**Kick-off: hand rehabilitation robotic glove, right hand, large size**

People recovering from a stroke or hand injury need many slow repetitions of closing and opening the hand. Few can see a therapist daily. We want a powered glove that they can use at home, seated at a table. It is a low-priced product, so cost matters a great deal. Plan for 50,000 sets a year.

It must:

- close and open a hand that gives no help. Total curl is at least 160° on the three long fingers, 130° on the little finger and 90° on the thumb;
- close all five digits within 6 s at the fastest setting;
- carry a light object, 0.1 kg per digit;
- let the user or a helper leave any digit out of the exercise;
- let go of the hand within 10 s if the power fails;
- run from a 5 V, 2 A USB lead with a Type-C plug;
- accept the 3.5 mm plug of our mirror glove;
- show its setting legibly at 3 m, with controls that need almost no force.

It must fit this hand: knuckles 24 to 25 mm apart; digit ends 20 mm wide by 17 mm high on the long fingers, 18 by 15 on the little finger and 22 by 19 on the thumb. The wrist closure must adjust.

Anything not worn must fit in 120 x 80 x 55 mm, leads excluded, and leave the hand free to move 0.8 m away. The whole set, without the USB lead, stays under 450 g.

We have a general plastics and soft-goods works with a toolroom, machining, rubber presses, printing, sewing and electronics assembly. Outside suppliers cover sheet metal, castings, springs, finishing and catalogue parts.

**Design reasoning**

## What a limp finger asks for

The greatest moment comes from a straight long finger with 0.1 kg at its tip. The tip fitting sits 77 mm from the first knuckle hinge, so the load needs 0.98 N x 77 mm = 76 N mm. On the little finger and thumb the distance is 49 mm, which needs 48 N mm.

The back of a finger also gets longer as it curls. A strip about 10 mm above the joint axes must grow by 10 x π = 31 mm over 180°. Anything fixed along the back has to allow that.

The knuckles are 24 mm apart and the fingers' lines converge toward the wrist. That leaves some 20 mm a digit on the back of the hand, room for an actuator about 18 mm wide.

## Choosing what bends the finger

| Option | At the brief's limits | Result |
|---|---|---|
| Motors and tendons | 76 N mm at 10 mm from the joint is 7.6 N over 31 mm of travel. Opening needs a second tendon per digit: five motors, ten tendons, half of them in the palm | Too many parts, and tendons lie between hand and object |
| Smooth rubber tube on the back | Must stretch 9.5 mm in a 7 mm gap. With 23 mm² of 5.5 MPa silicone that takes over 90 N | Air gives only 9 N |
| Folded bellows on the back | The folds open instead of stretching, and suction closes them again | Chosen |

The bellows is 17 mm over the crests and 11.7 mm in the valleys, with a 0.52 mm wall. Its mean diameter is 13.8 mm, or 150 mm². At 60 kPa it pushes with 9 N. Its axis lies 10.8 mm above the hinge line, which gives 97 N mm against the 76 needed. Suction of 30 kPa pulls with 4.5 N.

## Keeping the bellows on the finger

A pressurised bellows in a curve tries to bow outward. Rigid bands hold it every 14 mm, with 7 mm of folds between. They snap onto a flexible carrier strip on the cloth.

- Long fingers have six hinges of 30°, the little finger four of 37.5°, the thumb four of 27.5°.
- The ties between the strip's seats are flat rings. They bend as hinges and open by about 3.8 mm each. Six ties give 23 mm, and the first group of folds, on the back of the hand, slides by 8 mm. Together they supply the 31 mm.
- The root block and tip cap take the full thrust, so they are bonded down. The bellows has a bead behind a wall at each end, so that suction can pull as well.

## Leaving a digit out without five more solenoids

One solenoid per digit in the box would make seven. At 0.22 A each, plus 0.3 A for the pump, that is 1.84 A of the 2 A supply, and 2.5 A if the pump stalls at 1 A. It would also need five hoses. Five hand valves on the glove need one hose and no wire.

Each valve is a taper plug in a rubber liner. With a cross hole alone, a shut valve would keep the digit's air and hold the finger bent in a power failure. So a groove 1 mm wide runs down one side of the plug. With the handle crosswise it faces the digit's tube and lets the air out at the valve's foot, while the manifold is shut off. The rubber leaves some 0.4 mm² of it clear, eight times the bleed jet's 0.05, which empties a digit's 22 ml in under a second.

The finger valves stand 16 mm apart and their handles are 23 mm long, so two neighbours turned crosswise would collide. Every other handle therefore sits 3.2 mm higher and passes over the next with 0.4 mm to spare.

## Pump on the table, air to the hand

The pump weighs 71 g and measures 51 x 40 x 24 mm, so it goes in a table box. Two three-port solenoid valves swap its inlet and outlet: both on, the hand closes; both off, it opens. Relief valves keep the glove between -30 and +70 kPa. A 0.25 mm jet bleeds air constantly, so pressure follows pump speed.

Closing five digits takes about 110 ml of free air, for filling and lengthening. The pump gives 50 ml/s unloaded and nothing at 80 kPa, say 30 ml/s on average. The jet takes about 8 of that. This comes to about 5 s.

The main hose is about a metre of 4 x 6 mm silicone tube. Inside the box, the two tubes to the tee make a half turn of 9 mm radius; they have a 1.5 mm wall so that suction does not flatten them. Three short two-core leads run from the board to the pump and valves.

## Pieces, materials and processes at 50,000 sets

| Family | Material | Process and what it asks |
|---|---|---|
| Glove back, wrap, loops | Faced neoprene, 2 mm | Steel-rule die; wrap, panel side and loops then rolled hot |
| Pockets | Faced neoprene | Stretched hot over a pad and trimmed |
| Carrier strips, root feet | TPU | Injection moulded; windows under the claws avoid slides |
| Bellows | Silicone, 70 Shore A | Compression moulded on a ribbed core |
| Bands, tip caps, root blocks, inlets, manifold, case | ABS | Injection moulded with draft |
| Valve bodies | LDPE | Injection moulded |
| Valve plugs, hose plug | Acetal | Injection moulded |
| Valve liners | EPDM | Compression moulded |
| Light guides | Opal PC | Injection moulded |
| Lens | Acrylic, 1 mm | Laser cut |
| Pump, solenoids, relief valves, tubes, O-rings, screws | – | Bought |

The bellows core must be pulled out through the valleys, which stretches them by half (16.0 mm ribs through a 10.7 mm bore). A one-piece long-finger bellows would drag 28 ribs through its length. I mould a section for each group of folds instead and lap them 5.5 mm inside the bands, where nothing bends. The price is 26 bonded laps per glove.

## A face that can be read and touched

The single digit is 49 mm high. Three touch keys behind the lens need no force. A black mask keeps each lamp's light in its own segment. It also takes the four case screws, so they clamp the board and draw the rim onto the tub.

## Building and servicing it

1. Sew the cloth and close the pockets while the cloth is bare. Sew on the root feet.
2. Sew the rear strip seats. Bond the last three with hot-melt film, since no needle reaches over the pocket.
3. Bond the bellows sections on a mandrel, fit root block and inlet, leak-test, clip on bands and tip cap, then lock the row to its strip.
4. Build the manifold with its valves, push the valves' barbs into the tubes that are already on the inlets, and hook the box to the wrap.
5. Join pump, valves and tee outside the tub and lower them in as one unit. Plug in the leads and close the case.

The manifold box peels off the wrap, with its hook tape, to reach its screws. The feet leave the case screws free. The hose plug pulls out by hand.

## Check against the brief

The model still lacks the one change that this table asks for before release: the valve liners that grip more lightly.

| Target | Verdict |
|---|---|
| Curl 160 / 130 / 90° | Met in geometry: 180 / 150 / 110°. Whether air drives a limp hand that far has to be tested: the folds leave an estimated 6.6 N of its push on a long finger and 5.3 N on the little one, where tie and cloth hold back 4 N |
| Opens a limp hand | To be tested. The 4.5 N pull may not open a stiff or spastic one: the moment that such hands need must be set against the glove's 4.5 x 10.8 = 49 N mm, and the buyer asked whether they are meant |
| Close in 6 s | About 5 s estimated from room pressure, and some 0.5 s more from full suction; to be tested |
| 0.1 kg per digit | To be tested. Rubber of 75 Shore A would miss it at the end of the little finger's curl: the folds would take an estimated 66 of the 97 N mm and leave 31 where 38 is needed. At 70 Shore A the rubber has about 5.5 MPa instead of 7, so they take 66 x 5.5 / 7 = 52 and leave 45. At the 130° asked for, with 32.5° a hinge, they take about 38 (between 31 at 30° and 52 at 37.5°) and leave 59 against 40. Long fingers have 97 against 76 when straight, and an estimated 66 against 52 when curled. The finger's own weight and the pull of the stretched cloth come on top. The grade has to be tested in opening too, where softer folds spring back less and cave in sooner under suction: at an estimated 35 kPa, just under, instead of 44, with the relief valve at 30 |
| Any digit left out | Met: five hand valves |
| Many repetitions | Not shown: each curl strains the folds by 30 to 50%, on the little finger by up to 70%. The buyer has to name the number of curls, and folds and laps must be cycled that often |
| Release in 10 s | To be tested: about 5 s estimated from suction for open digits. From pressure, the air must leave through the stopped pump's own valves, as the jet alone would take about 110 / 8 = 14 s; their flow is still to be worked out. A digit whose valve is shut is already open to the room through the groove in its plug, at the price of one more place that can leak |
| 5 V, 2 A | Met: pump and two solenoids draw 0.74 A, or 1.44 A with the pump stalled, through a Type-C socket |
| Mirror glove plug | Met for the pin: 3.5 mm jack in the short end. The plug's body must enter an 8 mm opening; its size is a question for the buyer |
| Legible at 3 m, light touch | Met by the 49 mm digit (3 m / 200 = 15 mm is usual) and the touch keys. Missed by the hand valves, which need about 3 N from the other hand. Before release, their liners must grip the plugs more lightly; how lightly, before air leaks past, has to be tested |
| Fit | Met: pockets match the given digit ends, the actuators lie 24 to 25 mm apart at the knuckles, and the wrist closes on hook tape |
| Box 120 x 80 x 55 mm | Met: 108.5 x 70 x 49.5 mm |
| 0.8 m reach | Met by the hose, about a metre |
| Under 450 g | Estimated at about 360 g; to be weighed |
| Low price | Not costed. Bonded laps and hand sewing are the likely cost drivers. Before release, work out the price and the presses for 50,000 x 31 = 1.55 million bellows sections a year |

design.py (build123d, millimetres) builds the pieces and their assembly, and ends with product, the parts list, where each made piece names the folder of its shop programs. Its other words: bodies: what moves as one, the first standing still; joins: how the copies of a body hold; joints: a tree, each at 0 in the pose drawn; holds_by: the pair that keeps a setting, or hand, or load; stops: copies that meet at the end of a range; cables: drawn only; order: each copy with the way it comes from, and how far; show: about six seconds of the product at work; stands: false if it is held, hung or bolted down; mounted: what a wall, door or bench holds; flexes: a piece that bends as the hinge; slings: cloth or cord fast to two bodies; in_place: wound, tied or threaded where it sits; yearly: how many are made in a year; spec: the ratings, loads, sizes and flows of such a product; drives: what moves each axis; tools: tool points with their payload. Part 1 of 3:

FILE: design.py
"""Pneumatic hand rehabilitation glove, right hand, with its plug-in controller.

The controller stands on the table. The glove is worn above it, back upward, fingers toward +y.
Pressure lengthens the bellows on the back of each digit; strip, cloth and finger hold its underside back, so the digit curls.
"""

import math

from build123d import *


# Cloth: super-stretch faced neoprene, 0.3 MPa. The back is flat and its sides are rolled, where a hand stretches it both ways
BACK_Z = 155  # the back of the glove over the table
CLOTH = 2
FINGER_W = 22  # the cloth over a finger's back
POCKETS = {"finger": (20, 17), "little": (18, 15), "thumb": (22, 19)}  # clear width and height at the mouth
TIP_REACH = {"finger": 18, "little": 18, "thumb": 17}  # fingertip beyond the middle of the tip cap
POCKET_TAPER, LOOP_L, SLIT = 6, 10, 2.5
THREAD_W, THREAD_RISE, ZIGZAG_PITCH, ZIGZAG_W, OVERLOCK_PITCH, OVERLOCK_W = 0.5, 0.25, 4.5, 4, 2, 1.6
THUMB_ROLL, THUMB_RADIUS, THUMB_FLAT = 60, 22, 23
THUMB_FOLD, THUMB_HEADING = (29, -121), -20  # where the back starts to fall away toward the thumb
EDGE_FOLD, EDGE_HEADING = (106, -126), 22  # the same along the little finger's edge
THUMB_BENDS = ((THUMB_ROLL, THUMB_RADIUS, THUMB_FLAT), (180 - THUMB_ROLL, 10, 0))  # angle, outer radius, flat that follows
EDGE_DROP, PALM_RADIUS, HOOK = 14, 28, 1
THUMB_SPAN, EDGE_SPAN = (-66, 17.5), (-58, 18)  # wrist edge and seam along each fold
WEB_Y, WEB_RISE, WEB_HOLLOW = 43, 10, (6, 40.5, 14)  # the thumb's web at the fold, its rise toward the thumb, and its hollow
FLARE_X, FLARE_Y = -17, 20.5  # where the web runs into the index finger
SEAM_CROWN = (52, -95, 100)
CORD_D, CORD_END = 2.5, -60  # the thumb valve's cord, and where along the fold it is sewn on
INNER_FLAP = ((66, -176, 8), (88, -125, 8), (45, -130, 40))
OUTER_FLAP = ((34, -182, 16), (21, -140, 16), (62, -135, 40))
HOOK_AT, HOOK_SIZE = (48, -157), 30

# Actuators: x across the digit, y along it, z up from the cloth
PITCH, BAND_L = 14, 7
AIR_Z = 12
BELLOWS_D = 17
FOLDS, LONG_FOLDS, FOLD_PITCH = 4, 6, 1.75
VALLEY_D, BELLOWS_WALL, CREST_R, VALLEY_R = 11.7, 0.52, 0.68, 0.17
BELLOWS_BORE = VALLEY_D - 2 * BELLOWS_WALL
CUFF_L, LAP_PLAY, MOUTH_D, MOUTH_L, RAMP = 5.9, 0.05, 12.9, 6.6, 0.5  # the cuff, and the mouth that laps over the next cuff
ROOT_CUFF_D, CUFF_BEAD_D, BEAD_L = 12.6, 13.6, 1.5  # the first cuff, in the root block
STUB_D, STUB_L, STUB_CONE, STUB_BEAD_D, STUB_BORE = 7.5, 5.5, 1.2, 9.5, 3  # the shut end, in the tip cap
GLUE = 0.1  # play a side in glued seats
STRIP_W, STRIP_T, SEAT_L, CHEEK_H, CHEEK_X = 18, 1.2, 9, 4.6, 6.25
TIE_BAR, BRIDGE_W = 1, 3
LIP_X, LIP_Z, CLAW_L, CLAW_WINDOW = 6.9, 2.6, 5, 1.2
BAND_W, BAND_TOP_W, BAND_H, HIP_Z, SHOULDER_Z = 15, 9.5, 19.5, 8.5, 15
THROAT_W, STUB_THROAT_W = 9.5, 6.4  # between the legs of a band and of a tip cap, where the bellows is squeezed through
DIMPLE_D, DIMPLE_X, DIMPLE_DEEP = 1.8, 2, 0.2
NOSE_Y, NOSE_Z, NOSE_WALL, TIP_PAD_Y, TIP_PAD_R = 8.5, 12.5, 1.7, 11, 2
CAP_WALL, CAP_ROOM_W = 2.3, 9.6  # the rear wall that holds the bead, and the room ahead of it
CAP_RECESS, CAP_RECESS_DEEP = (6.5, 5), 0.8
ROOT_W, ROOT_L, ROOT_H, ROOT_WALL, ROOT_ROOF = 15, 14, 20.5, 1.7, 1.3
HEEL_L, GUSSET_H = 4, 7
FOOT_ROWS, ROW_GROOVE = (-9, 5), (10, 1, 0.3)  # the stitch rows at a root foot's heel and toe
COLLAR_D, COLLAR_T, INLET_GROOVES = 14, 1.3, (-3.6, -1.2)
SPIGOT_D = 11.4
SEAT_DRAFT, DRAFT = 0.6, 1

# Tubes: silicone of 70 Shore A, which stays open under the pump's vacuum; 4 x 6 on the glove and 3 x 5 in the controller
TUBE_BORE, INNER_BORE, TUBE_WALL = 4, 3, 1
LEAST_BEND = {TUBE_BORE: 12, INNER_BORE: 7.5}  # radii of short bends, which the barbs beside them keep round; tighter, they kink
TEE_TUBE_WALL, TEE_TUBE_BEND = 1.5, 9  # the two tubes to the tee make a half turn, and are 3 x 6 so that they stay open
PASSAGE, INNER_PASSAGE, BARB_L = 2.5, 1.5, 6
LOOP_OUT, LOOP_BEND = 44, 24
HOSE_OUT, HOSE_DROOP, HOSE_BEND, HOSE_TURN = 65, 55, 22, -80  # the metre of main hose
HOSE_FLOOR = ((70, -125, 42), (160, -125, 42), (160, -232, 42), (30, -232, 45), (62, -18, 35))  # its slack on the table

# Hand valves and manifold
BOX_AT, BOX_HEADING = (63.5, -170), 15.5
BOX_L, BOX_W, BOX_H, BOX_WALL, BOX_FRONT_R, BOX_REAR_R = 60, 31, 14, 1.6, 3, 9
BASE_T, POST_D, POST_Y, POST_TOP, RECESS_D, RECESS_DEEP = 1.5, 7.6, 2, 4.8, 4.8, 3
BOX_TAPE_SIZE, BOX_TAPE_Y = (44, 9), (-6, 9)
TUBE_Z, VALVE_PITCH, VALVE_Y = 8.5, 16, 21
BAR_D, BAR_L, BAR_BORE, BAR_Y, BUNG_L = 6.6, 54, 4, -6, 1.5
REAR_ROOT = -16
BARREL_D, BARREL_FOOT, BARREL_TOP, BARB_ROOT = 10, -6, 5.8, 5.2
BARREL_RIM_D, BARREL_RIM_H = 11.4, 1.8
STEM_D, STEM_TAPER, LAND_L = 5.6, 0.6, 5.8  # the plug's land that seals, about its cross hole
LUG_H, LUG_ANGLE, SHOULDER_H = 2.2, 36, 1.5
LINER_ROOM, LINER_SQUEEZE, LINER_TIGHT, LINER_HOLE, LINER_KEY = 0.8, 0.15, 0.05, 2.8, (0.4, 1.5)  # its room, and what plug and barrel take off its wall
CATCH, CATCH_PLAY, CATCH_SLOT, CATCH_WALL, LIP_BORE, LIP_H = 0.35, 0.2, 1.2, 0.9, 4.6, 1.5  # the plug's end, and the barrel's lip that it snaps through
ESCAPE_X, ESCAPE_W = 2.1, 1  # the groove that empties a shut digit: its floor from the plug's axis, and its width
HANDLE_L, HANDLE_W, HANDLE_H, HUB_D, HANDLE_HOLE = 23, 3.2, 2.8, 8.6, 4
NECK_D, NECK_H, TALL_NECK_H, TALL_VALVES = 8, 0.4, 3.6, ("middle", "little")  # every other handle swings over its neighbours
THUMB_VALVE_AT = (-2, -171, 140)

# Controller
CASE_AT = (15, 68)
CASE_L, CASE_W, CASE_H, CASE_R = 108.5, 70, 49.5, 21
FOOT_D, FOOT_H, FOOT_PITCH = 10, 2, (67, 46)  # they reach under the keys
WALL, TUB_DRAFT, TUB_TOP, TUB_INSET, TUB_EDGE = 2, 2, 45, 0.5, 4
FLOOR_Z = FOOT_H + WALL
RIM_W, RIM_EDGE, RIM_BEVEL = 4, 1.8, 1.3
LEDGE_W, LEDGE_T, LEDGE_Z, TONGUE_H = 1.8, 1.6, 45.6, 2
RIM_SKIN, RIM_GROOVE, TONGUE_INSET = 1.4, 2.6, TUB_INSET + WALL + 0.2
MASK_T, LENS_T, FACE_PLAY = 1.6, 1, 0.3
LENS_Z = LEDGE_Z + MASK_T
SEGMENT_L, SEGMENT_W, SEGMENT_T, DIGIT_X, DIGIT_Y = 22, 3, 2, 12.5, 23
SEGMENT_PLAY, SEGMENT_LEDGE = 0.15, 0.3
SEGMENT_Z = LENS_Z - SEGMENT_PLAY
KEY_X, KEY_PITCH, KEY_D, SPRING_D, SPRING_WIRE, SPRING_FREE = 37.5, 15.5, 9.5, 8.5, 0.5, 9
LAMP_AT, LAMP_D = (-38, 14), 3
BOARD_L, BOARD_W, BOARD_R, BOARD_T, BOARD_Z = 101, 63, 16.5, 1.6, 38.6
BOARD_TOP = BOARD_Z + BOARD_T
CASE_SCREWS = [(x, y) for x in (-42, 42) for y in (-21, 21)]
BOARD_SCREWS = [(-21, 0), (22, 0)]
SCREW_D, PILOT_D, CLEAR_D, BOSS_D, WELL_D, WELL_FLOOR = 2.2, 1.75, 2.5, 5, 5.8, 2.8
CASE_SCREW_L, SHORT_SCREW_L = 9.5, 6.5
RIB = 1.6
VENT_AT, VENT_SIZE, VENT_PITCH, VENTS = (-26, -7), (12, 1.5), 3.5, 5
PUMP_AT = (35.8, -10.5, 19.15)  # the back of the pump head, on the motor's axis
PUMP_W, PUMP_H, PUMP_L, CRANKCASE_L, MOTOR_D = 24.3, 40, 51, 20, 24.2
PORT_Y, PORT_PITCH, HEAD_SCREW_PITCH, TAG_R, TAG_L = 25.7, 10, 19, 9, 4
SLEEVE_D, SLEEVE_BORE, SLEEVE_L, SQUEEZE, CRADLE_X = 30, 23, 18, 0.9, (-5, 5)
FOAM, PAD_T, CUSHION_T, CUSHION_W = 3, 1.5, 6, 14
SOLENOID_X, SOLENOID_Y, SOLENOID_Z = -19.5, 8, (12, 26.5)  # where the side nozzles' axes cross the valves'
FRAME_L, FRAME_W, HEAD_D, HEAD_L = 18, 13, 8, 7
COIL_D, VALVE_CHEEK_Y, VALVE_CHEEK_L, LEAD_Y = 10.4, 19, 10, 26.5
SOCKET_X, SOCKET_D, SOCKET_BORE, SOCKET_DEEP, TEE_X, TEE_D, SOCKET_RIB_X = -50.3, 10, 7, 10, 12, 6, 5
SOCKET_Z = sum(SOLENOID_Z) / 2
TEE_TOP, RELIEF_D, RELIEF_L, SOCKET_RIB_W = 12, 3, 3, 20
BREAKER_X, JET_D = 5, 0.25  # the vacuum relief valve's seat beside the tee, and the bleed jet's bore
PORT_RECESS, PORT_RECESS_X = (20, 12), -52.3
PLUG_D, PLUG_GRIP, GRIP_GROOVES = 9, 12, (-9.5, -7.5, -5.5)
RING_Y, RING_BORE, RING_CORD = (3, 6.5), 4.5, 1.5  # ISO 3601 O-rings
USB_AT, USB_SHELL, USB_WINDOW = (0, 28.4), (8.94, 6.8, 3.2), (13, 7)  # USB Type-C receptacle
JACK_AT, JACK_H, JACK_HOLE, JACK_PEGS, PEG_D = (-42.8, -10), 5, 8, (-4.8, 2.2), 1.5  # 3.5 mm jack
HEADERS = {"pump": (-27, -24.5), "bend valve": (29, 24), "stretch valve": (21, 24)}  # JST PH, 2 pins
PIN_PITCH, HEADER_H, LEAD_PLUG_H = 2, 6, 8
CONTACT_GRIP = 0.05
SUPPLY_PLUG_AT = (-45, 78)  # USB Type-A

CENTRE_MIN = (Align.CENTER, Align.CENTER, Align.MIN)
CENTRE_MAX = (Align.CENTER, Align.CENTER, Align.MAX)
UP, DOWN = (0, 0, 1), (0, 0, -1)


def heading(x, y, z, angle):
    """A frame whose y axis is turned clockwise from the product's by angle."""
    return Pos(x, y, z) * Rot(0, 0, -angle)


def at(frame, x=0, y=0, z=0):
    return (frame * Pos(x, y, z)).position


def way(frame, x=0, y=0, z=0):
    return at(frame, x, y, z) - frame.position


def plan(frame, x, y):
    return tuple(at(frame, x, y))[:2]


def rolled(bends, inset=0):
    """Cloth that leaves the back along +x and rolls downward: start, middle and end of each arc, and the end of the flat after it."""
    x, z, turned, arcs = 0, 0, 0, []
    for angle, radius, flat in bends:
        first, middle, last = (math.radians(turned + share * angle) for share in (0, 0.5, 1))
        cx, cz = x - radius * math.sin(first), z - radius * math.cos(first)
        arc = [(cx + (radius - inset) * math.sin(a), cz + (radius - inset) * math.cos(a)) for a in (first, middle, last)]
        arcs.append((*arc, (arc[2][0] + flat * math.cos(last), arc[2][1] - flat * math.sin(last))))
        x, z, turned = cx + radius * math.sin(last) + flat * math.cos(last), cz + radius * math.cos(last) - flat * math.sin(last), turned + angle
    return arcs


THUMB_SIDE, EDGE_SIDE = heading(*THUMB_FOLD, 0, THUMB_HEADING), heading(*EDGE_FOLD, 0, EDGE_HEADING)
INNER_FLAP_X, INNER_FLAP_Z = rolled(THUMB_BENDS)[-1][-1]
OUTER_FLAP_Z = INNER_FLAP_Z - HOOK - CLOTH
EDGE_BENDS = ((90, EDGE_DROP, -OUTER_FLAP_Z - EDGE_DROP - PALM_RADIUS), (90, PALM_RADIUS, 0))
OUTER_FLAP_X = rolled(EDGE_BENDS)[-1][-1][0]

THUMB_HALF = POCKETS["thumb"][0] / 2 + CLOTH


def on_thumb_roll(angle, y):
    """A frame on the outside of the cloth, so many degrees down the roll toward the thumb."""
    return THUMB_SIDE * Pos(0, y, -THUMB_RADIUS) * Rot(0, -angle, 0) * Pos(0, 0, THUMB_RADIUS)


# Each digit: its root block's frame on the back of the glove, its groups of folds, the folds of the first group, its whole curl, the first group's stretch
DIGITS = {
    "thumb": (on_thumb_roll(THUMB_ROLL, 0) * Pos(-THUMB_HALF, 0), 5, FOLDS, 110, 4),
    "index": (heading(44.5, -98.5, 0, -1), 7, FOLDS, 180, 8),
    "middle": (heading(66, -103, 0, 5), 7, FOLDS, 180, 8),
    "ring": (heading(84.5, -112, 0, 12.5), 7, FOLDS, 180, 8),
    "little": (heading(106.5, -117.5, 0, 15), 5, LONG_FOLDS, 150, 10),
}
FINGERS, LONG_FINGERS = ("index", "middle", "ring", "little"), ("index", "middle", "ring")
ROOT = {digit: row[0] for digit, row in DIGITS.items()}
GROUPS = {digit: row[1] for digit, row in DIGITS.items()}
SIZE = {digit: digit if digit in POCKETS else "finger" for digit in DIGITS}
GLOVE, CASE = Pos(0, 0, BACK_Z), Pos(*CASE_AT, 0)
BOX = heading(*BOX_AT, BACK_Z + HOOK, BOX_HEADING)
VALVE_X = [(k - 1.5) * VALVE_PITCH for k in range(4)]
VALVES = {"thumb": heading(*THUMB_VALVE_AT, BOX_HEADING) * Rot(0, -90, 0)} | {finger: BOX * Pos(x, VALVE_Y, TUBE_Z) for finger, x in zip(FINGERS, VALVE_X)}


def gap(folds):
    """The room between two bands."""
    return PITCH - BAND_L + (folds - FOLDS) * FOLD_PITCH


def station(digit, k):
    """From the root block's middle to that of band k; the last is the tip cap."""
    return ROOT_L / 2 + gap(DIGITS[digit][2]) + BAND_L / 2 + (k - 1) * PITCH


def on_digit(digit, y, z=0):
    return GLOVE * ROOT[digit] * Pos(0, y, z)


def outline(corners, plane=Plane.XY):
    """A sketch through corners (x, y) or (x, y, radius)."""
    with BuildSketch(plane) as sketch:
        Polygon(*[corner[:2] for corner in corners], align=None)
        for corner in corners:
            if len(corner) == 3:
                fillet(sketch.vertices().sort_by_distance((*corner[:2], 0))[0], corner[2])
    return sketch.sketch


def both_sides(half):
    return [*half, *[(-x, *rest) for x, *rest in reversed(half)]]


def barb(bore, root=0, sign=1):
    """Radius and length along a barb for a tube of that bore, from its root to its tip."""
    return [(bore / 2 + more, root + sign * along) for more, along in ((0.2, 0), (0.2, bore - 0.4), (0.5, bore - 0.2), (0.15, BARB_L))]


def oblong(length, width, radius):
    return [(x * length / 2, y * width / 2, radius) for x, y in ((-1, -1), (1, -1), (1, 1), (-1, 1))]


def passages(mouths, direction, d, length):
    """Drafted holes that run in from their mouths."""
    with BuildPart() as holes:
        for mouth in mouths:
            with BuildSketch(Plane(mouth, z_dir=direction)):
                Circle(d / 2)
            extrude(amount=length, taper=SEAT_DRAFT)
    return holes.part


def nipple(bore, neck_d, root):
    """A barb along +y on a neck that starts at the origin."""
    with BuildPart() as part:
        revolve(outline([(0, 0), (neck_d / 2, 0), (neck_d / 2, root - 0.1), *barb(bore, root), (0, root + BARB_L)]), Axis.Y)
    return part.part


# ---------------------------------------------------------------- cloth
# Each cross seam lies under a seat of the strip, which is fixed to the cloth 2.5 mm before and behind it: the seat carries the pull, and no stitch falls in the cut


def side_section(frame, sign, bends, y):
    """The section of a rolled side, in the plane across its fold at y."""
    outer, inner = rolled(bends), rolled(bends, CLOTH)
    with BuildSketch(Plane(at(frame, 0, y), way(frame, sign), way(frame, 0, -sign))) as section:
        with BuildLine():
            for face in (outer, inner):
                for (*arc, end), (_, _, flat) in zip(face, bends):
                    ThreePointArc(*arc)
                    if flat:
                        Line(arc[2], end)
            Line(outer[0][0], inner[0][0])
            Line(outer[-1][-1], inner[-1][-1])
        make_face()
    return section.sketch


WRAP_BACK = [plan(THUMB_SIDE, 0, THUMB_SPAN[1]), plan(THUMB_SIDE, 0, THUMB_SPAN[0]), plan(EDGE_SIDE, 0, EDGE_SPAN[0]), plan(EDGE_SIDE, 0, EDGE_SPAN[1]), SEAM_CROWN]
WRAP_INNER = [plan(THUMB_SIDE, -INNER_FLAP_X, THUMB_SPAN[0]), *INNER_FLAP, plan(THUMB_SIDE, -INNER_FLAP_X, THUMB_SPAN[1])]
WRAP_OUTER = [plan(EDGE_SIDE, OUTER_FLAP_X, EDGE_SPAN[0]), *OUTER_FLAP, plan(EDGE_SIDE, OUTER_FLAP_X, EDGE_SPAN[1])]
HALF = FINGER_W / 2
PANEL_BACK = [
    plan(THUMB_SIDE, 0, THUMB_SPAN[1]), SEAM_CROWN, plan(EDGE_SIDE, 0, EDGE_SPAN[1]), plan(ROOT["little"], HALF, ROOT_L / 2 + 3),
    *[plan(ROOT[finger], x, station(finger, 1)) for finger in FINGERS[::-1] for x in (HALF if finger == "little" else STRIP_W / 2, -HALF)][:-1],
    plan(ROOT["index"], FLARE_X, station("index", 1)), plan(ROOT["index"], FLARE_X, FLARE_Y), (*plan(THUMB_SIDE, *WEB_HOLLOW[:2]), WEB_HOLLOW[2]), plan(THUMB_SIDE, 0, WEB_Y),
]
WEB_EDGE = [(THUMB_ROLL * k / 6, WEB_Y + WEB_RISE * k / 6) for k in range(7)]  # angle down the roll, and length along it
WEBS = {"index": ("middle", 41), "middle": ("ring", 42), "ring": ("little", 41)}  # each web's neighbour, and the crotch along its own finger
HOOK_TAPE, BOX_TAPE = oblong(HOOK_SIZE, HOOK_SIZE, 4), oblong(*BOX_TAPE_SIZE, 2)
TIP_CLOTH_L = {size: 2 * PITCH + reach for size, reach in TIP_REACH.items()}


def half_width(size):
    return POCKETS[size][0] / 2 + CLOTH


def plain_corners(size):
    """The cloth behind a pocket. On a long finger it widens to cover the loop."""
    half, end = half_width(size), 2 * PITCH
    return both_sides([(HALF, 0), (HALF, PITCH - 2), (half, end - LOOP_L), (half, end)] if size == "finger" else [(half, 0), (half, end)])


def tip_corners(size):
    half = half_width(size)
    return both_sides([(half, 0), (half, TIP_CLOTH_L[size], half - 0.1)])


def knuckle_corners(finger):
    """The cloth over a long finger's knuckle, with the web that reaches to the next finger."""
    neighbour, crotch = WEBS[finger]
    beside, first, last = ROOT[finger].inverse() * ROOT[neighbour], station(finger, 1), station(finger, 3)
    rear = [(-HALF, FLARE_Y + 3, 9), (FLARE_X, FLARE_Y), (FLARE_X, first)] if finger == "index" else [(-HALF, first)]
    start, ahead = at(beside, -HALF, station(neighbour, 1)), way(beside, 0, 1)
    end = start + ahead * (crotch - start.Y) / ahead.Y
    return [*rear, (STRIP_W / 2, first), (start.X, start.Y), (end.X, crotch), (HALF, crotch, (end.X - HALF) / 2), (HALF, last), (-HALF, last)]


def make_wrist_wrap():
    with BuildPart() as wrap:
        extrude(outline(WRAP_BACK), CLOTH, dir=DOWN)
        for frame, sign, bends, (wrist, front) in ((THUMB_SIDE, -1, THUMB_BENDS, THUMB_SPAN), (EDGE_SIDE, 1, EDGE_BENDS, EDGE_SPAN)):
            extrude(side_section(frame, sign, bends, wrist), front - wrist, dir=way(frame, 0, 1))
        extrude(outline(WRAP_INNER, Plane.XY.offset(INNER_FLAP_Z)), CLOTH, dir=UP)
        extrude(outline(WRAP_OUTER, Plane.XY.offset(OUTER_FLAP_Z)), CLOTH, dir=UP)
    return wrap.part


def make_back_panel():
    front = THUMB_SPAN[1]
    with BuildPart() as panel:
        for angle, end in WEB_EDGE:
            frame = on_thumb_roll(angle, front)
            with BuildSketch(Plane(frame.position, way(frame, 0, 1), way(frame, 1))):
                Rectangle(end - front, CLOTH, align=(Align.MIN, Align.MAX))
        loft()
        extrude(outline(PANEL_BACK), CLOTH, dir=DOWN)
    return panel.part


def flat_cloth(corners, thickness=CLOTH):
    with BuildPart() as cloth:
        extrude(outline(corners), thickness, dir=DOWN)
    return cloth.part


def make_index_cloth():
    return flat_cloth(knuckle_corners("index"))


def make_middle_cloth():
    return flat_cloth(knuckle_corners("middle"))


def make_ring_cloth():
    return flat_cloth(knuckle_corners("ring"))


def make_finger_cloth():
    return flat_cloth(plain_corners("finger"))


def make_little_cloth():
    return flat_cloth(plain_corners("little"))


def make_thumb_cloth():
    return flat_cloth(plain_corners("thumb"))


def make_finger_tip_cloth():
    return flat_cloth(tip_corners("finger"))


def make_little_tip_cloth():
    return flat_cloth(tip_corners("little"))


def make_thumb_tip_cloth():
    return flat_cloth(tip_corners("thumb"))


def make_hook_tape():
    return flat_cloth(HOOK_TAPE, HOOK)


def make_box_tape():
    return flat_cloth(BOX_TAPE, HOOK)


def fingertip(size, more=0, behind=0, top=-CLOTH):
    """A digit's underside, which runs from the pocket's mouth at the origin and rises toward its round tip."""
    (width, height), straight = POCKETS[size], TIP_CLOTH_L[size] - half_width(size)
    radius, rise = width / 2 + more, Rot(POCKET_TAPER, 0, 0)
    centre = Vector(0, straight, width / 2 - CLOTH - height + straight * math.tan(math.radians(POCKET_TAPER)))
    with BuildPart() as finger:
        with BuildSketch(Plane(centre, (1, 0, 0), way(rise, 0, -1))) as half:
            with BuildLine():
                Polyline((radius, 0), (radius, height), (0, height), (0, -radius))
                CenterArc((0, 0), radius, 270, 90)
            make_face()
        extrude(amount=straight + behind + height)
        mirror(about=Plane.YZ)
        revolve(half.sketch, Axis(centre, way(rise, 0, 0, 1)), 180)
        split(bisect_by=Plane.XY.offset(top), keep=Keep.BOTTOM)
        split(bisect_by=Plane.XZ.offset(behind), keep=Keep.BOTTOM)
    return finger.part


def pocket(size):
    with BuildPart() as part:
        add(fingertip(size, CLOTH))
        add(fingertip(size), mode=Mode.SUBTRACT)
    return part.part


def make_finger_pocket():
    return pocket("finger")


def make_little_pocket():
    return pocket("little")


def make_thumb_pocket():
    return pocket("thumb")


LOOP_R = POCKETS["finger"][0] / 2
LOOP_LEG = POCKETS["finger"][1] - LOOP_R


def make_finger_loop():
    """It lies behind a long finger's pocket and leaves the slit at the middle joint."""
    axis_z = -CLOTH - LOOP_LEG
    with BuildPart() as loop:
        with BuildSketch(Plane.XZ.offset(SLIT)):
            with Locations((0, axis_z)):
                Circle(LOOP_R + CLOTH)
                Circle(LOOP_R, mode=Mode.SUBTRACT)
                Rectangle(2 * FINGER_W, FINGER_W, align=(Align.CENTER, Align.MIN), mode=Mode.SUBTRACT)
        extrude(amount=LOOP_L - SLIT)
        with Locations(*[(side * (LOOP_R + CLOTH / 2), -LOOP_L / 2, axis_z) for side in (-1, 1)]):
            Box(CLOTH, LOOP_L, LOOP_LEG, align=CENTRE_MIN)
    return loop.part


def make_overlock(size):
    """The stitches round a pocket's edge, and on along a long finger's loop."""
    half, start = half_width(size), -LOOP_L if size == "finger" else 0
    straight = TIP_CLOTH_L[size] - half

    def edge(more):
        return outline(both_sides([(half + more, start), (half + more, TIP_CLOTH_L[size] + more, half + more - 0.1)]))

    with BuildPart() as seam:
        with BuildSketch(Plane.XY.offset(THREAD_RISE)):
            with Locations(*[(side * half, y) for side in (-1, 1) for y in range(start + 1, int(straight) - 1, OVERLOCK_PITCH)]):
                Rectangle(2 * OVERLOCK_W, THREAD_W)
            with Locations((0, straight)):
                with PolarLocations(half, round(math.pi * half / OVERLOCK_PITCH), 0, 180, endpoint=True):
                    Rectangle(2 * OVERLOCK_W, THREAD_W)
            add(edge(THREAD_RISE), mode=Mode.INTERSECT)
        extrude(amount=-THREAD_RISE - CLOTH - OVERLOCK_W)
        extrude(edge(0), 2 * CLOTH, dir=DOWN, mode=Mode.SUBTRACT)
        extrude(edge(THREAD_W - OVERLOCK_W) - edge(-OVERLOCK_W), THREAD_RISE, dir=UP)
        extrude(edge(-OVERLOCK_W), THREAD_RISE, dir=UP, mode=Mode.SUBTRACT)
    return seam.part


def zigzag(y, width, first, last):
    """Stitches across the thumb's roll, from first to last along the cloth; what is negative lies on the flat back."""
    arc, count = math.radians(THUMB_ROLL) * THUMB_RADIUS, round(2 * (last - first) / ZIGZAG_PITCH)
    places = []
    for k in range(count + 1):
        along = first + (last - first) * k / count
        rolled_on = min(max(along, 0), arc)
        places.append(on_thumb_roll(THUMB_ROLL * rolled_on / arc, y + (k % 2 - 0.5) * width) * Pos(rolled_on - along, 0))
    with BuildPart() as seam:
        for a, b in zip(places, places[1:]):
            run = b.position - a.position
            with Locations(Plane(a.position + run / 2, run, way(a, 0, 0, 1) + way(b, 0, 0, 1))):
                Box(run.length + THREAD_W / 2, THREAD_W, 2 * THREAD_RISE)
    return seam.part


def make_panel_seam():
    return zigzag(THUMB_SPAN[1], ZIGZAG_W, -8, math.radians(THUMB_ROLL) * THUMB_RADIUS - 1)


def make_wrist_hem():
    return zigzag(THUMB_SPAN[0] + 2, OVERLOCK_W, 0, math.radians(THUMB_ROLL) * THUMB_RADIUS + THUMB_FLAT)


# ---------------------------------------------------------------- actuators


def half_fold(wall):
    """From a fold's foot toward its crest, in radius and length: three points of the valley's round, and the flank's far end."""
    valley, crest, half = VALLEY_D / 2 + VALLEY_R, BELLOWS_D / 2 - CREST_R, FOLD_PITCH / 2
    slope = math.acos(-(CREST_R + VALLEY_R) / math.hypot(crest - valley, half)) - math.atan2(half, crest - valley)
    rounding = [(valley - (VALLEY_R + wall) * math.cos(a), (VALLEY_R + wall) * math.sin(a) - half) for a in (0, slope / 2, slope)]
    return [*rounding, (crest + (CREST_R - wall) * math.cos(slope), -(CREST_R - wall) * math.sin(slope))]


def fold_section():
    """One round fold's wall, from foot to foot."""
    with BuildSketch() as fold:
        with BuildLine():
            for wall in (0, BELLOWS_WALL):
                up, down = ([(r, side * y) for r, y in half_fold(wall)] for side in (1, -1))
                for *valley, top in (up, down):
                    ThreePointArc(*valley)
                    Line(valley[-1], top)
                ThreePointArc(up[-1], (BELLOWS_D / 2 - wall, 0), down[-1])
            for y in (-FOLD_PITCH / 2, FOLD_PITCH / 2):
                Line((BELLOWS_BORE / 2, y), (VALLEY_D / 2, y))
        make_face()
    return fold.sketch


def cuff_section():
    """A rear end, from the first fold's foot."""
    return outline([(BELLOWS_BORE / 2, 0), (VALLEY_D / 2, 0), (VALLEY_D / 2, -CUFF_L), (BELLOWS_BORE / 2, -CUFF_L)])


def root_cuff_section():
    """The rear end in the root block: its bead lies behind the front wall, where the inlet locks it."""
    r, bead = ROOT_CUFF_D / 2, -ROOT_WALL - GLUE
    return outline([
        (BELLOWS_BORE / 2, 0), (VALLEY_D / 2, 0), (r, -RAMP), (r, bead), (CUFF_BEAD_D / 2, bead), (CUFF_BEAD_D / 2, bead - BEAD_L), (r - 0.1, -CUFF_L), (BELLOWS_BORE / 2, -CUFF_L),
    ])


def mouth_section():
    """A front end, from the last fold's foot: a socket for the next cuff, with a shoulder that stops it."""
    socket, shoulder = VALLEY_D / 2 + LAP_PLAY, BAND_L - CUFF_L
    return outline([
        (BELLOWS_BORE / 2, 0), (VALLEY_D / 2, 0), (MOUTH_D / 2, RAMP), (MOUTH_D / 2, MOUTH_L), (socket, MOUTH_L), (socket, shoulder), (BELLOWS_BORE / 2, shoulder),
    ])


def stub_section():
    """The shut end, from the tip cap's rear face: an end wall that pushes the cap, and a bead that pulls it."""
    (flank_r, flank_y), bead = half_fold(BELLOWS_WALL)[2], CAP_WALL
    back = -flank_y - FOLD_PITCH / 2
    return outline([
        (flank_r, back), (VALLEY_D / 2, 0), (STUB_D / 2 + STUB_CONE, 0), (STUB_D / 2, STUB_CONE), (STUB_D / 2, bead), (STUB_BEAD_D / 2, bead), (STUB_BEAD_D / 2, bead + BEAD_L),
        (STUB_D / 2, STUB_L), (0, STUB_L), (0, bead + BEAD_L), (STUB_BORE / 2 - 0.2, bead + BEAD_L), (STUB_BORE / 2, 0), (STUB_BORE / 2 - back, back),
    ])


# the valleys stretch by half as the core's ribs are drawn through them. It is one section for each group of folds, so that each folds between its own two bands.
# Each mouth laps 5.5 mm over the next cuff. A digit's laps are bonded with silicone adhesive, all at once on one mandrel, and lie in the bands, where nothing bends
def bellows(folds, rear, front):
    with BuildPart() as part:
        with BuildSketch():
            with GridLocations(0, FOLD_PITCH, 1, folds):
                add(fold_section())
            for side, end in ((-1, rear), (1, front)):
                with Locations((0, side * gap(folds) / 2)):
                    add(end)
        revolve(axis=Axis.Y)
    return part.part


def make_root_bellows():
    return bellows(FOLDS, root_cuff_section(), mouth_section())


def make_long_bellows():
    return bellows(LONG_FOLDS, root_cuff_section(), mouth_section())


def make_bellows():
    return bellows(FOLDS, cuff_section(), mouth_section())


def make_tip_bellows():
    return bellows(FOLDS, cuff_section(), stub_section())


BAND_SECTION = both_sides([
    (CHEEK_X + 0.1, STRIP_T), (LIP_X, LIP_Z - 0.6), (LIP_X, LIP_Z), (CHEEK_X - 0.05, LIP_Z + 0.1),
    (CHEEK_X - 0.05, CHEEK_H + 0.4), (BAND_W / 2, HIP_Z), (BAND_W / 2, SHOULDER_Z), (BAND_TOP_W / 2, BAND_H),
])
BAND_REAR = Plane.XZ.offset(BAND_L / 2)


def keyhole(d, throat, length):
    """The bellows' seat in a band or tip cap, and the throat that leads to it from below."""
    with BuildPart() as room:
        with BuildSketch(BAND_REAR):
            with Locations((0, AIR_Z)):
                Circle(d / 2)
                Rectangle(throat, AIR_Z, align=(Align.CENTER, Align.MAX))
        extrude(amount=-length, taper=SEAT_DRAFT)
    return room.part


def band_seat():
    return keyhole(MOUTH_D + GLUE, THROAT_W, BAND_L)


def make_band():
    """It clips over the bellows and holds no air; the carrier strip's claws snap over the lips on its legs."""
    with BuildPart() as band:
        extrude(outline(BAND_SECTION, BAND_REAR), -BAND_L, taper=SEAT_DRAFT)
        add(band_seat(), mode=Mode.SUBTRACT)
        with Locations(*[(side * DIMPLE_X, 0, BAND_H - DIMPLE_DEEP) for side in (-1, 1)]):
            Cone(DIMPLE_D / 4, DIMPLE_D / 2 + DIMPLE_DEEP, DIMPLE_DEEP * 1.5, align=CENTRE_MIN, mode=Mode.SUBTRACT)
    return band.part


def nose(inset):
    """What the tip cap's slanted nose takes off, seen from the side."""
    return outline([(BAND_L / 2 - inset * 1.3, BAND_H), (NOSE_Y - inset, NOSE_Z - inset * 0.4), (NOSE_Y - inset * 0.9, 0), (2 * NOSE_Y, 0), (2 * NOSE_Y, BAND_H)], Plane.YZ)


def tip_cap_seat():
    """The countersunk keyhole in the cap's rear wall."""
    with BuildPart() as seat:
        add(keyhole(STUB_D + GLUE, STUB_THROAT_W, CAP_WALL))
        with Locations(Plane((0, -BAND_L / 2, AIR_Z), z_dir=(0, 1, 0))):
            Cone(STUB_D / 2 + GLUE + STUB_CONE, STUB_D / 2 - GLUE, STUB_CONE + 2 * GLUE, align=CENTRE_MIN)
    return seat.part


def tip_cap_room():
    """The room for the bellows' bead, ahead of the rear wall and open below."""
    top, rear = BAND_H - NOSE_WALL, CAP_WALL - BAND_L / 2
    draft = top * math.tan(math.radians(DRAFT))
    with BuildPart() as room:
        extrude(outline([(rear - draft, 0), (NOSE_Y, 0), (NOSE_Y, top), (rear, top)], Plane.YZ), BAND_W, both=True)
        extrude(outline(both_sides([(CAP_ROOM_W / 2 + draft, 0), (CAP_ROOM_W / 2, top, 4)]), Plane.XZ), BAND_W, both=True, mode=Mode.INTERSECT)
        extrude(nose(NOSE_WALL), BAND_W, both=True, mode=Mode.SUBTRACT)
    return room.part


def cap_recess(side):
    with BuildPart() as recess:
        with BuildSketch(Plane.YZ.offset(side * (BAND_W / 2 - CAP_RECESS_DEEP))):
            with Locations((1, (HIP_Z + SHOULDER_Z) / 2)):
                RectangleRounded(*CAP_RECESS, 0.8)
        extrude(amount=side * BAND_W)
    return recess.part


def make_tip_cap():
    """Its rear wall stands between the last fold and the bead, so the bellows pulls it as well as pushes it."""
    with BuildPart() as cap:
        extrude(outline(BAND_SECTION, BAND_REAR), -(BAND_L / 2 + NOSE_Y), taper=SEAT_DRAFT)
        extrude(nose(0), BAND_W, both=True, mode=Mode.SUBTRACT)
        add([tip_cap_seat(), tip_cap_room(), cap_recess(-1), cap_recess(1)], mode=Mode.SUBTRACT)
    return cap.part


CLAW_X = LIP_X + GLUE


def claw_windows():
    """Through the seat's floor, up to each claw's underside."""
    with BuildPart() as windows:
        with Locations(*[(side * (CLAW_X - CLAW_WINDOW / 2), 0) for side in (-1, 1)]):
            Box(CLAW_WINDOW, CLAW_L, LIP_Z + 0.15, align=CENTRE_MIN)
    return windows.part


def strip_seat(end):
    """Two cheeks with a claw each, on a floor that is fixed to the cloth across its middle. The last seat has a bar in front, with corners that clear the pocket's seam."""
    rear, front, room = -SEAT_L / 2, TIP_PAD_Y if end else SEAT_L / 2, (NOSE_Y if end else BAND_L / 2) + GLUE
    corners = both_sides([(STRIP_W / 2, rear, 1), (STRIP_W / 2, front, TIP_PAD_R if end else 1)])
    with BuildPart() as seat:
        extrude(outline(corners), CHEEK_H, dir=UP, taper=DRAFT)
        fillet(seat.edges().group_by(Axis.Z)[-1], 0.6)
        with BuildSketch(Plane.XY.offset(STRIP_T)):
            with Locations((0, rear)):
                Rectangle(2 * CHEEK_X, room - rear if end else SEAT_L, align=(Align.CENTER, Align.MIN))
            with Locations((0, -BAND_L / 2 - GLUE)):
                Rectangle(2 * CLAW_X, room + BAND_L / 2 + GLUE, align=(Align.CENTER, Align.MIN))
        extrude(amount=CHEEK_H, mode=Mode.SUBTRACT)
        extrude(outline([(CLAW_X, LIP_Z), (CHEEK_X, LIP_Z), (CHEEK_X, CHEEK_H - 0.8), (CLAW_X, CHEEK_H)], Plane.XZ), CLAW_L / 2, both=True)
        mirror(about=Plane.YZ)
        add(claw_windows(), mode=Mode.SUBTRACT)
    return seat.part


def strip(seats, about):
    """A digit's whole carrier strip, about the middle of one seat. The ties between the seats are flat rings that bend with the finger,
    and open to let the strip lengthen over a knuckle. It starts under the first band: behind that the first folds are free to stretch."""
    *rest, last = [(k - about) * PITCH for k in range(1, seats + 1)]
    with BuildPart() as part:
        with BuildSketch():
            with Locations(*[(0, y + PITCH / 2) for y in rest]):
                Rectangle(BRIDGE_W, PITCH - SEAT_L + 0.2)
                SlotOverall(STRIP_W, 3 * TIE_BAR)
                SlotOverall(STRIP_W - 2 * TIE_BAR, TIE_BAR, mode=Mode.SUBTRACT)
        extrude(amount=STRIP_T)
        with Locations(*[(0, y) for y in rest]):
            add(strip_seat(end=False))
        with Locations((0, last)):
            add(strip_seat(end=True))
    return part.part


# A carrier strip is one moulding, from a five-seat or a seven-seat mould; it is never cut, and has no lap or weld.
# It is listed seat by seat, from the middle of one tie to that of the next, only so that each seat can follow its band
STRIP_LENGTHS = {"root": (GROUPS["thumb"], 1), "link": (GROUPS["index"], 4), "end": (GROUPS["index"], GROUPS["index"])}  # the strip's seats, and which of them


def strip_length(seats, about):
    with BuildPart() as length:
        add(strip(seats, about))
        if about > 1:
            split(bisect_by=Plane.XZ.offset(PITCH / 2), keep=Keep.BOTTOM)
        if about < seats:
            split(bisect_by=Plane.XZ.offset(-PITCH / 2), keep=Keep.TOP)
    return length.part


def make_strip_root():
    return strip_length(*STRIP_LENGTHS["root"])


def make_strip_link():
    return strip_length(*STRIP_LENGTHS["link"])


def make_strip_end():
    return strip_length(*STRIP_LENGTHS["end"])


def make_root_foot():
    """It is sewn down at heel and toe, in two grooves, before the block is bonded over the toe's row.
    The thrust tips the block about its rear edge with 110 N mm, which the toe's row holds with 9 N."""
    side = (STRIP_W - ROOT_W) / 2 - GLUE
    with BuildPart() as foot:
        with BuildSketch():
            with Locations((0, -HEEL_L / 2)):
                RectangleRounded(STRIP_W, ROOT_L + HEEL_L, 1)
        extrude(amount=STRIP_T)
        gusset = both_sides([(ROOT_L / 2 - 1, STRIP_T), (1, GUSSET_H, 0.8)])
        extrude(outline(gusset, Plane.YZ.offset(STRIP_W / 2)), side, dir=(-1, 0, 0))
        mirror(about=Plane.YZ)
        with Locations(*[(0, y, STRIP_T) for y in FOOT_ROWS]):
            Box(*ROW_GROOVE, align=CENTRE_MAX, mode=Mode.SUBTRACT)
    return foot.part


ROOT_SIDE = Plane.YZ.offset(-ROOT_W / 2)


def root_window():
    corners = both_sides([(ROOT_L / 2 - ROOT_WALL, STRIP_T + ROOT_WALL, 0.8), (ROOT_L / 2 - ROOT_WALL, ROOT_H - ROOT_ROOF, 0.4)])
    with BuildPart() as window:
        extrude(outline(corners, ROOT_SIDE), ROOT_W, taper=SEAT_DRAFT)
    return window.part


def make_root_block():
    """Open at the sides; its sole is bonded to its foot."""
    frame = both_sides([(ROOT_L / 2, STRIP_T, 0.5), (ROOT_L / 2, ROOT_H, 0.8)])
    with BuildPart() as block:
        extrude(outline(frame, ROOT_SIDE), ROOT_W, taper=SEAT_DRAFT)
        add(root_window(), mode=Mode.SUBTRACT)
        for side, d in ((-1, ROOT_CUFF_D + 2 * GLUE), (1, SPIGOT_D + 2 * GLUE)):
            with BuildSketch(Plane.XZ):
                with Locations((0, AIR_Z)):
                    Circle(d / 2)
            extrude(amount=side * ROOT_L, mode=Mode.SUBTRACT)
    return block.part


INLET_ROOT = -ROOT_L / 2 - COLLAR_T


def make_inlet():
    """It goes through the root block from behind and into the bellows' cuff, which it squeezes by a fifth in the front wall. Its collar is bonded to the block."""
    r, rear, front = SPIGOT_D / 2, -ROOT_L / 2, ROOT_L / 2
    grooves = [p for y in INLET_GROOVES for p in ((r, y - 0.7), (r - 0.7, y - 0.5), (r - 0.7, y + 0.5), (r, y + 0.7))]
    with BuildPart() as inlet:
        revolve(outline([
            *barb(TUBE_BORE, INLET_ROOT, -1)[::-1], (COLLAR_D / 2, INLET_ROOT + 0.2), (COLLAR_D / 2, rear), (r, rear), *grooves, (r, 0), (r - 0.07, front - 0.8), (r - 0.5, front),
            (r - 1.6, front), (r - 2, rear + 1.5), (PASSAGE / 2, rear), (PASSAGE / 2, INLET_ROOT - BARB_L),
        ]), Axis.Y)
    return inlet.part


# ---------------------------------------------------------------- hand valves and manifold


STEM_END, LAND_Z, CATCH_Z = BARREL_FOOT - 1.9, -LAND_L / 2, BARREL_FOOT - CATCH_PLAY
WAIST_R = LIP_BORE / 2 - GLUE


def on_taper(z, more=0):
    """Radius and height on the plug's taper, or so much further out."""
    return STEM_D / 2 + more + z * math.tan(math.radians(STEM_TAPER)), z


def sector(start, angle, d, z):
    """A sketch of a sector at that height, counted from +y."""
    corners = [plan(Rot(0, 0, start + angle * share), 0, d / 2) for share in (0, 0.5, 1)]
    with BuildSketch(Plane.XY.offset(z)) as sketch:
        with BuildLine():
            ThreePointArc(*corners)
            Polyline(corners[0], (0, 0), corners[-1])
        make_face()
    return sketch.sketch


def liner_keys(top):
    """A bar across the liner, from its lower end up: what stands out of the taper are its two keys."""
    (depth, width), (radius, _) = LINER_KEY, on_taper(LAND_Z, LINER_ROOM)
    with BuildPart() as keys:
        with BuildSketch(Plane.XY.offset(LAND_Z)):
            Rectangle(2 * (radius + depth), width)
        extrude(amount=top - LAND_Z, taper=-STEM_TAPER)
    return keys.part


def valve_seat():
    """The liner's seat, with room at both ends for the rubber to spread; the lip at the foot; and the notch in which the plug's lug turns through a quarter."""
    lip = BARREL_FOOT + LIP_H
    with BuildPart() as seat:
        revolve(outline([
            (0, BARREL_FOOT), (LIP_BORE / 2, BARREL_FOOT), (LIP_BORE / 2, lip - 0.5), (LIP_BORE / 2 + 0.5, lip), on_taper(lip, LINER_ROOM), on_taper(BARREL_TOP, LINER_ROOM), (0, BARREL_TOP),
        ], Plane.XZ), Axis.Z)
        add(liner_keys(BARREL_TOP))
        extrude(sector(-LUG_ANGLE / 2, 90 + LUG_ANGLE, BARREL_RIM_D, BARREL_TOP), LUG_H, dir=DOWN)
    return seat.part


def make_valve_body():
    """Polyethylene. It holds the liner by two keyways and ends the plug's turn."""
    with BuildPart() as body:
        with Locations((0, 0, BARREL_FOOT)):
            Cylinder(BARREL_D / 2, BARREL_TOP - BARREL_FOOT, align=CENTRE_MIN)
        with Locations((0, 0, BARREL_TOP)):
            Cylinder(BARREL_RIM_D / 2, BARREL_RIM_H, align=CENTRE_MAX)
        with PolarLocations(0, 2):
            add(nipple(TUBE_BORE, TUBE_BORE + 1.6, BARB_ROOT))
        add(valve_seat(), mode=Mode.SUBTRACT)
        Cylinder(PASSAGE / 2, 2 * HANDLE_L, rotation=(90, 0, 0), mode=Mode.SUBTRACT)
    return body.part


def liner_taper(more):
    with BuildPart() as taper:
        revolve(outline([(0, LAND_Z), on_taper(LAND_Z, more), on_taper(-LAND_Z, more), (0, -LAND_Z)], Plane.XZ), Axis.Z)
    return taper.part


def make_valve_liner():
    """EPDM of 40 Shore A, which is the valve's seal and its brake. The plug squeezes it by 20 %, or by 10 to 30 % as the mouldings stray.
    It presses with about 1 MPa against 0.07 of air; greased, the plug turns with about 35 N mm, or 3 N at the handle's end."""
    with BuildPart() as liner:
        add([liner_taper(LINER_ROOM + LINER_TIGHT), liner_keys(-LAND_Z)])
        add(liner_taper(-LINER_SQUEEZE), mode=Mode.SUBTRACT)
        Cylinder(LINER_HOLE / 2, BARREL_D, rotation=(90, 0, 0), mode=Mode.SUBTRACT)
    return liner.part


def handle_hollow(neck_h):
    with BuildPart() as hollow:
        with Locations((0, 0, PASSAGE)):
            Cone(HANDLE_HOLE / 2 - 0.3, HANDLE_HOLE / 2, BARREL_TOP + neck_h + HANDLE_H - PASSAGE, align=CENTRE_MIN)
    return hollow.part


def catch_room():
    """It parts the stem's end into four springy fingers, below the land that seals."""
    with BuildPart() as room:
        with Locations((0, 0, STEM_END)):
            Cone(WAIST_R - CATCH_WALL, WAIST_R - CATCH_WALL - 0.1, -PASSAGE - STEM_END, align=CENTRE_MIN)
        with BuildSketch(Plane.XY.offset(STEM_END)):
            Rectangle(NECK_D, CATCH_SLOT)
            Rectangle(CATCH_SLOT, NECK_D)
        extrude(amount=LAND_Z - STEM_END, taper=SEAT_DRAFT)
    return room.part

def escape_groove():
    """It faces the digit's tube while the handle stands crosswise, and runs down to a slot in the stem's end, through which its steel is drawn."""
    with BuildPart() as groove:
        with BuildSketch(Plane.XY.offset(LAND_Z - 1)):
            with Locations((ESCAPE_X, 0)):
                Rectangle(STEM_D, ESCAPE_W, align=(Align.MIN, Align.CENTER))
        extrude(amount=1 - LAND_Z, taper=SEAT_DRAFT)
    return groove.part


def valve_plug(neck_h):
    """A greased taper plug with a cross hole: open with its handle along the tube. Crosswise it shuts off the manifold and lets the digit's air out. Its end snaps through the barrel's lip,
    and is slimmer than the land, so that the land is drawn from an unsplit bore and has no parting line."""
    under, shoulder, catch = BARREL_TOP + neck_h, BARREL_TOP - SHOULDER_H, LIP_BORE / 2 + CATCH
    lug_top = BARREL_TOP if neck_h == TALL_NECK_H else under  # the neighbours' handles pass a tall neck
    with BuildPart() as plug:
        with BuildSketch(Plane.XY.offset(under)) as handle:
            SlotOverall(HANDLE_L, HANDLE_W, rotation=90)
            Circle(HUB_D / 2)
            fillet([v for v in handle.vertices() if abs(v.X) > 1 and 1 < abs(v.Y) < HUB_D / 2], 3)
        extrude(amount=HANDLE_H)
        fillet(plug.edges().group_by(Axis.Z)[-1], 0.6)
        revolve(outline([
            (0, STEM_END), (WAIST_R - 0.2, STEM_END), (catch, CATCH_Z - 0.4), (catch, CATCH_Z), (WAIST_R, CATCH_Z), (WAIST_R, LAND_Z - 1), on_taper(LAND_Z),
            on_taper(shoulder), on_taper(shoulder, LINER_ROOM - GLUE), on_taper(BARREL_TOP, LINER_ROOM - GLUE), (NECK_D / 2 - 0.05, BARREL_TOP), (NECK_D / 2, under), (0, under),
        ], Plane.XZ), Axis.Z)
        extrude(sector(-LUG_ANGLE / 2, LUG_ANGLE, BARREL_RIM_D, lug_top), lug_top - BARREL_TOP + LUG_H - GLUE, dir=DOWN)
        Cylinder(PASSAGE / 2, 2 * STEM_D, rotation=(90, 0, 0), mode=Mode.SUBTRACT)
        add([handle_hollow(neck_h), catch_room(), escape_groove()], mode=Mode.SUBTRACT)
    return plug.part


def make_valve_plug():
    return valve_plug(NECK_H)


def make_tall_valve_plug():
    return valve_plug(TALL_NECK_H)


FRONT_ROOT = BAR_D / 2 + 1


def manifold_bore():
    with BuildPart() as bore:
        revolve(outline([(-BAR_L / 2, 0), (-BAR_L / 2, BAR_BORE / 2), (0, BAR_BORE / 2 - 0.3), (BAR_L / 2, BAR_BORE / 2), (BAR_L / 2, 0)]), Axis.X)
    return bore.part


def manifold_passages(side):
    """Those toward the fingers, or with side -1 those behind."""
    places, root = (VALVE_X, FRONT_ROOT) if side > 0 else ((-VALVE_PITCH, VALVE_PITCH), BAR_Y - REAR_ROOT)
    length = root + BARB_L
    return passages([(x, side * length, 0) for x in places], (0, -side, 0), PASSAGE + 0.2, length)


def make_manifold():
    """A bar along x with four barbs toward the fingers; behind, one for the thumb and one for the hose."""
    with BuildPart() as manifold:
        Cylinder(BAR_D / 2, BAR_L, rotation=(0, 90, 0))
        with Locations(*[(x, 0) for x in VALVE_X]):
            add(nipple(TUBE_BORE, TUBE_BORE + 1.2, FRONT_ROOT))
        with Locations(*[Pos(side * VALVE_PITCH, 0) * Rot(0, 0, 180) for side in (-1, 1)]):
            add(nipple(TUBE_BORE, TUBE_BORE + 1.2, BAR_Y - REAR_ROOT))
        add([manifold_bore(), manifold_passages(1), manifold_passages(-1)], mode=Mode.SUBTRACT)
    return manifold.part


def make_manifold_bung():
    r = BAR_BORE / 2 - GLUE
    with BuildPart() as bung:
        revolve(outline([(0, -BUNG_L), (r - 0.3, -BUNG_L), (r, -BUNG_L + 0.3), (r, 0), (r + 0.4, 0), (r + 0.4, 0.9), (0, 0.9)], Plane.XZ), Axis.Z)
    return bung.part


def box_outline(inset, z):
    x, y = BOX_L / 2 - inset, BOX_W / 2 - inset
    return outline(both_sides([(x, -y, BOX_REAR_R - inset), (x, y, BOX_FRONT_R - inset)]), Plane.XY.offset(z))


POSTS = [(side * VALVE_PITCH, POST_Y) for side in (-1, 1)]


def screw_recesses():
    return passages([(x, y, 0) for x, y in POSTS], UP, RECESS_D, RECESS_DEEP)


def make_manifold_base():
    with BuildPart() as base:
        extrude(box_outline(BOX_WALL + 0.25, 0), BASE_T)
        with Locations(*[(x, y, BASE_T) for x, y in POSTS]):
            Cone(POST_D / 2, POST_D / 2 - 0.1, POST_TOP - BASE_T, align=CENTRE_MIN)
        with Locations(*POSTS):
            Cylinder(CLEAR_D / 2, POST_TOP, align=CENTRE_MIN, mode=Mode.SUBTRACT)
        add(screw_recesses(), mode=Mode.SUBTRACT)
        with BuildSketch(Plane.XY.offset(BASE_T)):  # runners under the bar
            with Locations(*[(x, BAR_Y - 1) for x in VALVE_X[1:3]]):
                Rectangle(RIB, BAR_D + 2)
        extrude(amount=TUBE_Z - BAR_D / 2 - BASE_T, taper=DRAFT)
    return base.part


def arch(width, z):
    """A slot for a tube at height z, open downward."""
    with BuildSketch() as slot:
        with BuildLine():
            Polyline((-width / 2, z), (-width / 2 - 0.3, -1), (width / 2 + 0.3, -1), (width / 2, z))
            ThreePointArc((width / 2, z), (0, z + width / 2), (-width / 2, z))
        make_face()
    return slot.sketch


def cover_room():
    with BuildPart() as room:
        extrude(box_outline(BOX_WALL, 0), BOX_H - BOX_WALL, taper=DRAFT)
    return room.part


def tube_slots():
    """The front ones hold each finger valve by its rear barb while its handle is turned."""
    with BuildPart() as slots:
        for places, y in ((VALVE_X, BOX_W / 2), ((-VALVE_PITCH, VALVE_PITCH), -BOX_W / 2)):
            for x in places:
                extrude(Plane.XZ.offset(-y) * Pos(x, 0) * arch(TUBE_BORE + 2 * TUBE_WALL + 1, TUBE_Z), 2 * BOX_WALL, both=True)
    return slots.part


def make_manifold_cover():
    roof = BOX_H - BOX_WALL
    with BuildPart() as cover:
        extrude(box_outline(0, 0), BOX_H, taper=DRAFT)
        fillet(cover.edges().group_by(Axis.Z)[-1], 1)
        add(cover_room(), mode=Mode.SUBTRACT)
        with BuildSketch(Plane.XY.offset(roof)):
            with Locations(*POSTS):
                Circle(BOSS_D / 2 + 0.1)
        extrude(amount=POST_TOP - roof, taper=DRAFT)
        add(passages([(x, y, POST_TOP) for x, y in POSTS], UP, PILOT_D + 0.05, roof - POST_TOP), mode=Mode.SUBTRACT)
        with BuildSketch(Plane.XY.offset(roof)):  # the saddle that holds the bar
            with Locations((0, BAR_Y)):
                Rectangle(RIB, BAR_D + 5)
        extrude(amount=TUBE_Z - 1 - roof, taper=DRAFT)
        extrude(Plane.YZ.offset(-RIB) * Pos(BAR_Y, 0) * arch(BAR_D + 0.4, TUBE_Z), 2 * RIB, mode=Mode.SUBTRACT)
        add(tube_slots(), mode=Mode.SUBTRACT)
    return cover.part


# ---------------------------------------------------------------- tubes
# A port is a frame at a barb's root, with the barb along its y axis.

BACKWARD = Rot(0, 0, 180)
SOLENOIDS = [CASE * Pos(SOLENOID_X, SOLENOID_Y, z) for z in SOLENOID_Z]
PUMP, SOCKET = CASE * Pos(PUMP_AT), CASE * Pos(SOCKET_X, 0, SOCKET_Z)
HOSE_PLUG = SOCKET * Rot(0, 0, -90)
MANIFOLD = BOX * Pos(0, BAR_Y, TUBE_Z)
TEE_ROOT, SIDE_ROOT, FRAME_Y = TEE_D / 2 + 0.6, HEAD_D / 2 + 0.3, (HEAD_L + FRAME_L) / 2


def tube(bore, start, end, through=(), bend=None, wall=TUBE_WALL):
    """Silicone tube from port to port, stretched over both barbs: straights with a bend at each corner, or the easiest S between the two."""
    r = bore / 2
    a, b, out, back = at(start, 0, BARB_L), at(end, 0, BARB_L), way(start, 0, 1), way(end, 0, 1)
    cuff = [(r + 0.05, 0.2), (r + 0.35, bore - 0.2), (r, BARB_L)]
    with BuildPart() as part:
        with BuildLine() as path:
            if (b - a).cross(out).length < 1e-6:
                Line(a, b)
            else:
                reach = (b - a).length * 0.26
                FilletPolyline(a, *(through or (a + out * reach, b + back * reach)), b, radius=bend or LEAST_BEND[bore])
        with BuildSketch(Plane(a, way(start, 1), out)):
            Circle(r + wall)
            Circle(r, mode=Mode.SUBTRACT)
        sweep(path=path.wire())
        for port in (start, end):
            revolve(outline([*cuff, *[(x + wall, y) for x, y in cuff[::-1]]], Plane(port)), Axis(port.position, way(port, 0, 1)))
    return part.part


def make_digit_tube(digit):
    return tube(TUBE_BORE, on_digit(digit, INLET_ROOT, AIR_Z) * BACKWARD, VALVES[digit] * Pos(0, BARB_ROOT))


def make_valve_tube():
    return tube(TUBE_BORE, Pos(0, BAR_Y + FRONT_ROOT), Pos(0, VALVE_Y - BARB_ROOT) * BACKWARD)


def make_thumb_loop():
    start, end = VALVES["thumb"] * Pos(0, -BARB_ROOT) * BACKWARD, BOX * Pos(-VALVE_PITCH, REAR_ROOT, TUBE_Z) * BACKWARD
    corner = at(end, 0, LOOP_OUT)
    return tube(TUBE_BORE, start, end, [at(start, 0, (corner - start.position).dot(way(start, 0, 1))), corner], LOOP_BEND)


def make_main_hose():
    start, lying = BOX * Pos(VALVE_PITCH, REAR_ROOT, TUBE_Z) * BACKWARD, TUBE_BORE / 2 + TUBE_WALL + 0.1
    drop = at(start, 0, HOSE_OUT)
    floor = [(drop.X, drop.Y, HOSE_DROOP), *HOSE_FLOOR, (HOSE_TURN, CASE_AT[1] - CASE_W * 0.75, HOSE_BEND)]
    through = [drop, *[(x, y, lying) for x, y, _ in floor], (HOSE_TURN, CASE_AT[1], SOCKET_Z)]
    return tube(TUBE_BORE, start, HOSE_PLUG * Pos(0, -PLUG_GRIP) * BACKWARD, through, [HOSE_DROOP, *[radius for *_, radius in floor], HOSE_BEND])


def make_valve_cord():
    """It is tied round the foot of the thumb's valve, and holds that to the wrap."""
    eye, ring = VALVES["thumb"] * Pos(0, 0, BARREL_FOOT + CORD_D / 2), (BARREL_D + CORD_D) / 2
    start, end = at(eye, -ring), at(GLOVE * on_thumb_roll(THUMB_ROLL, CORD_END), -THUMB_FLAT * 0.8, 0, CORD_D / 4)
    with BuildPart() as cord:
        with Locations(eye):
            Torus(ring, CORD_D / 2)
        with BuildSketch(Plane(start, z_dir=end - start)):
            Circle(CORD_D / 2 - 0.1)
        extrude(amount=(end - start).length)
    return cord.part


def make_pump_tube(k):
    """From the pump to a solenoid valve's common port, at its side."""
    return tube(INNER_BORE, PUMP * Pos(-PUMP_W, PORT_Y, (k - 0.5) * PORT_PITCH) * Rot(0, 0, 90), SOLENOIDS[k] * Pos(SIDE_ROOT, 0) * Rot(0, 0, -90))
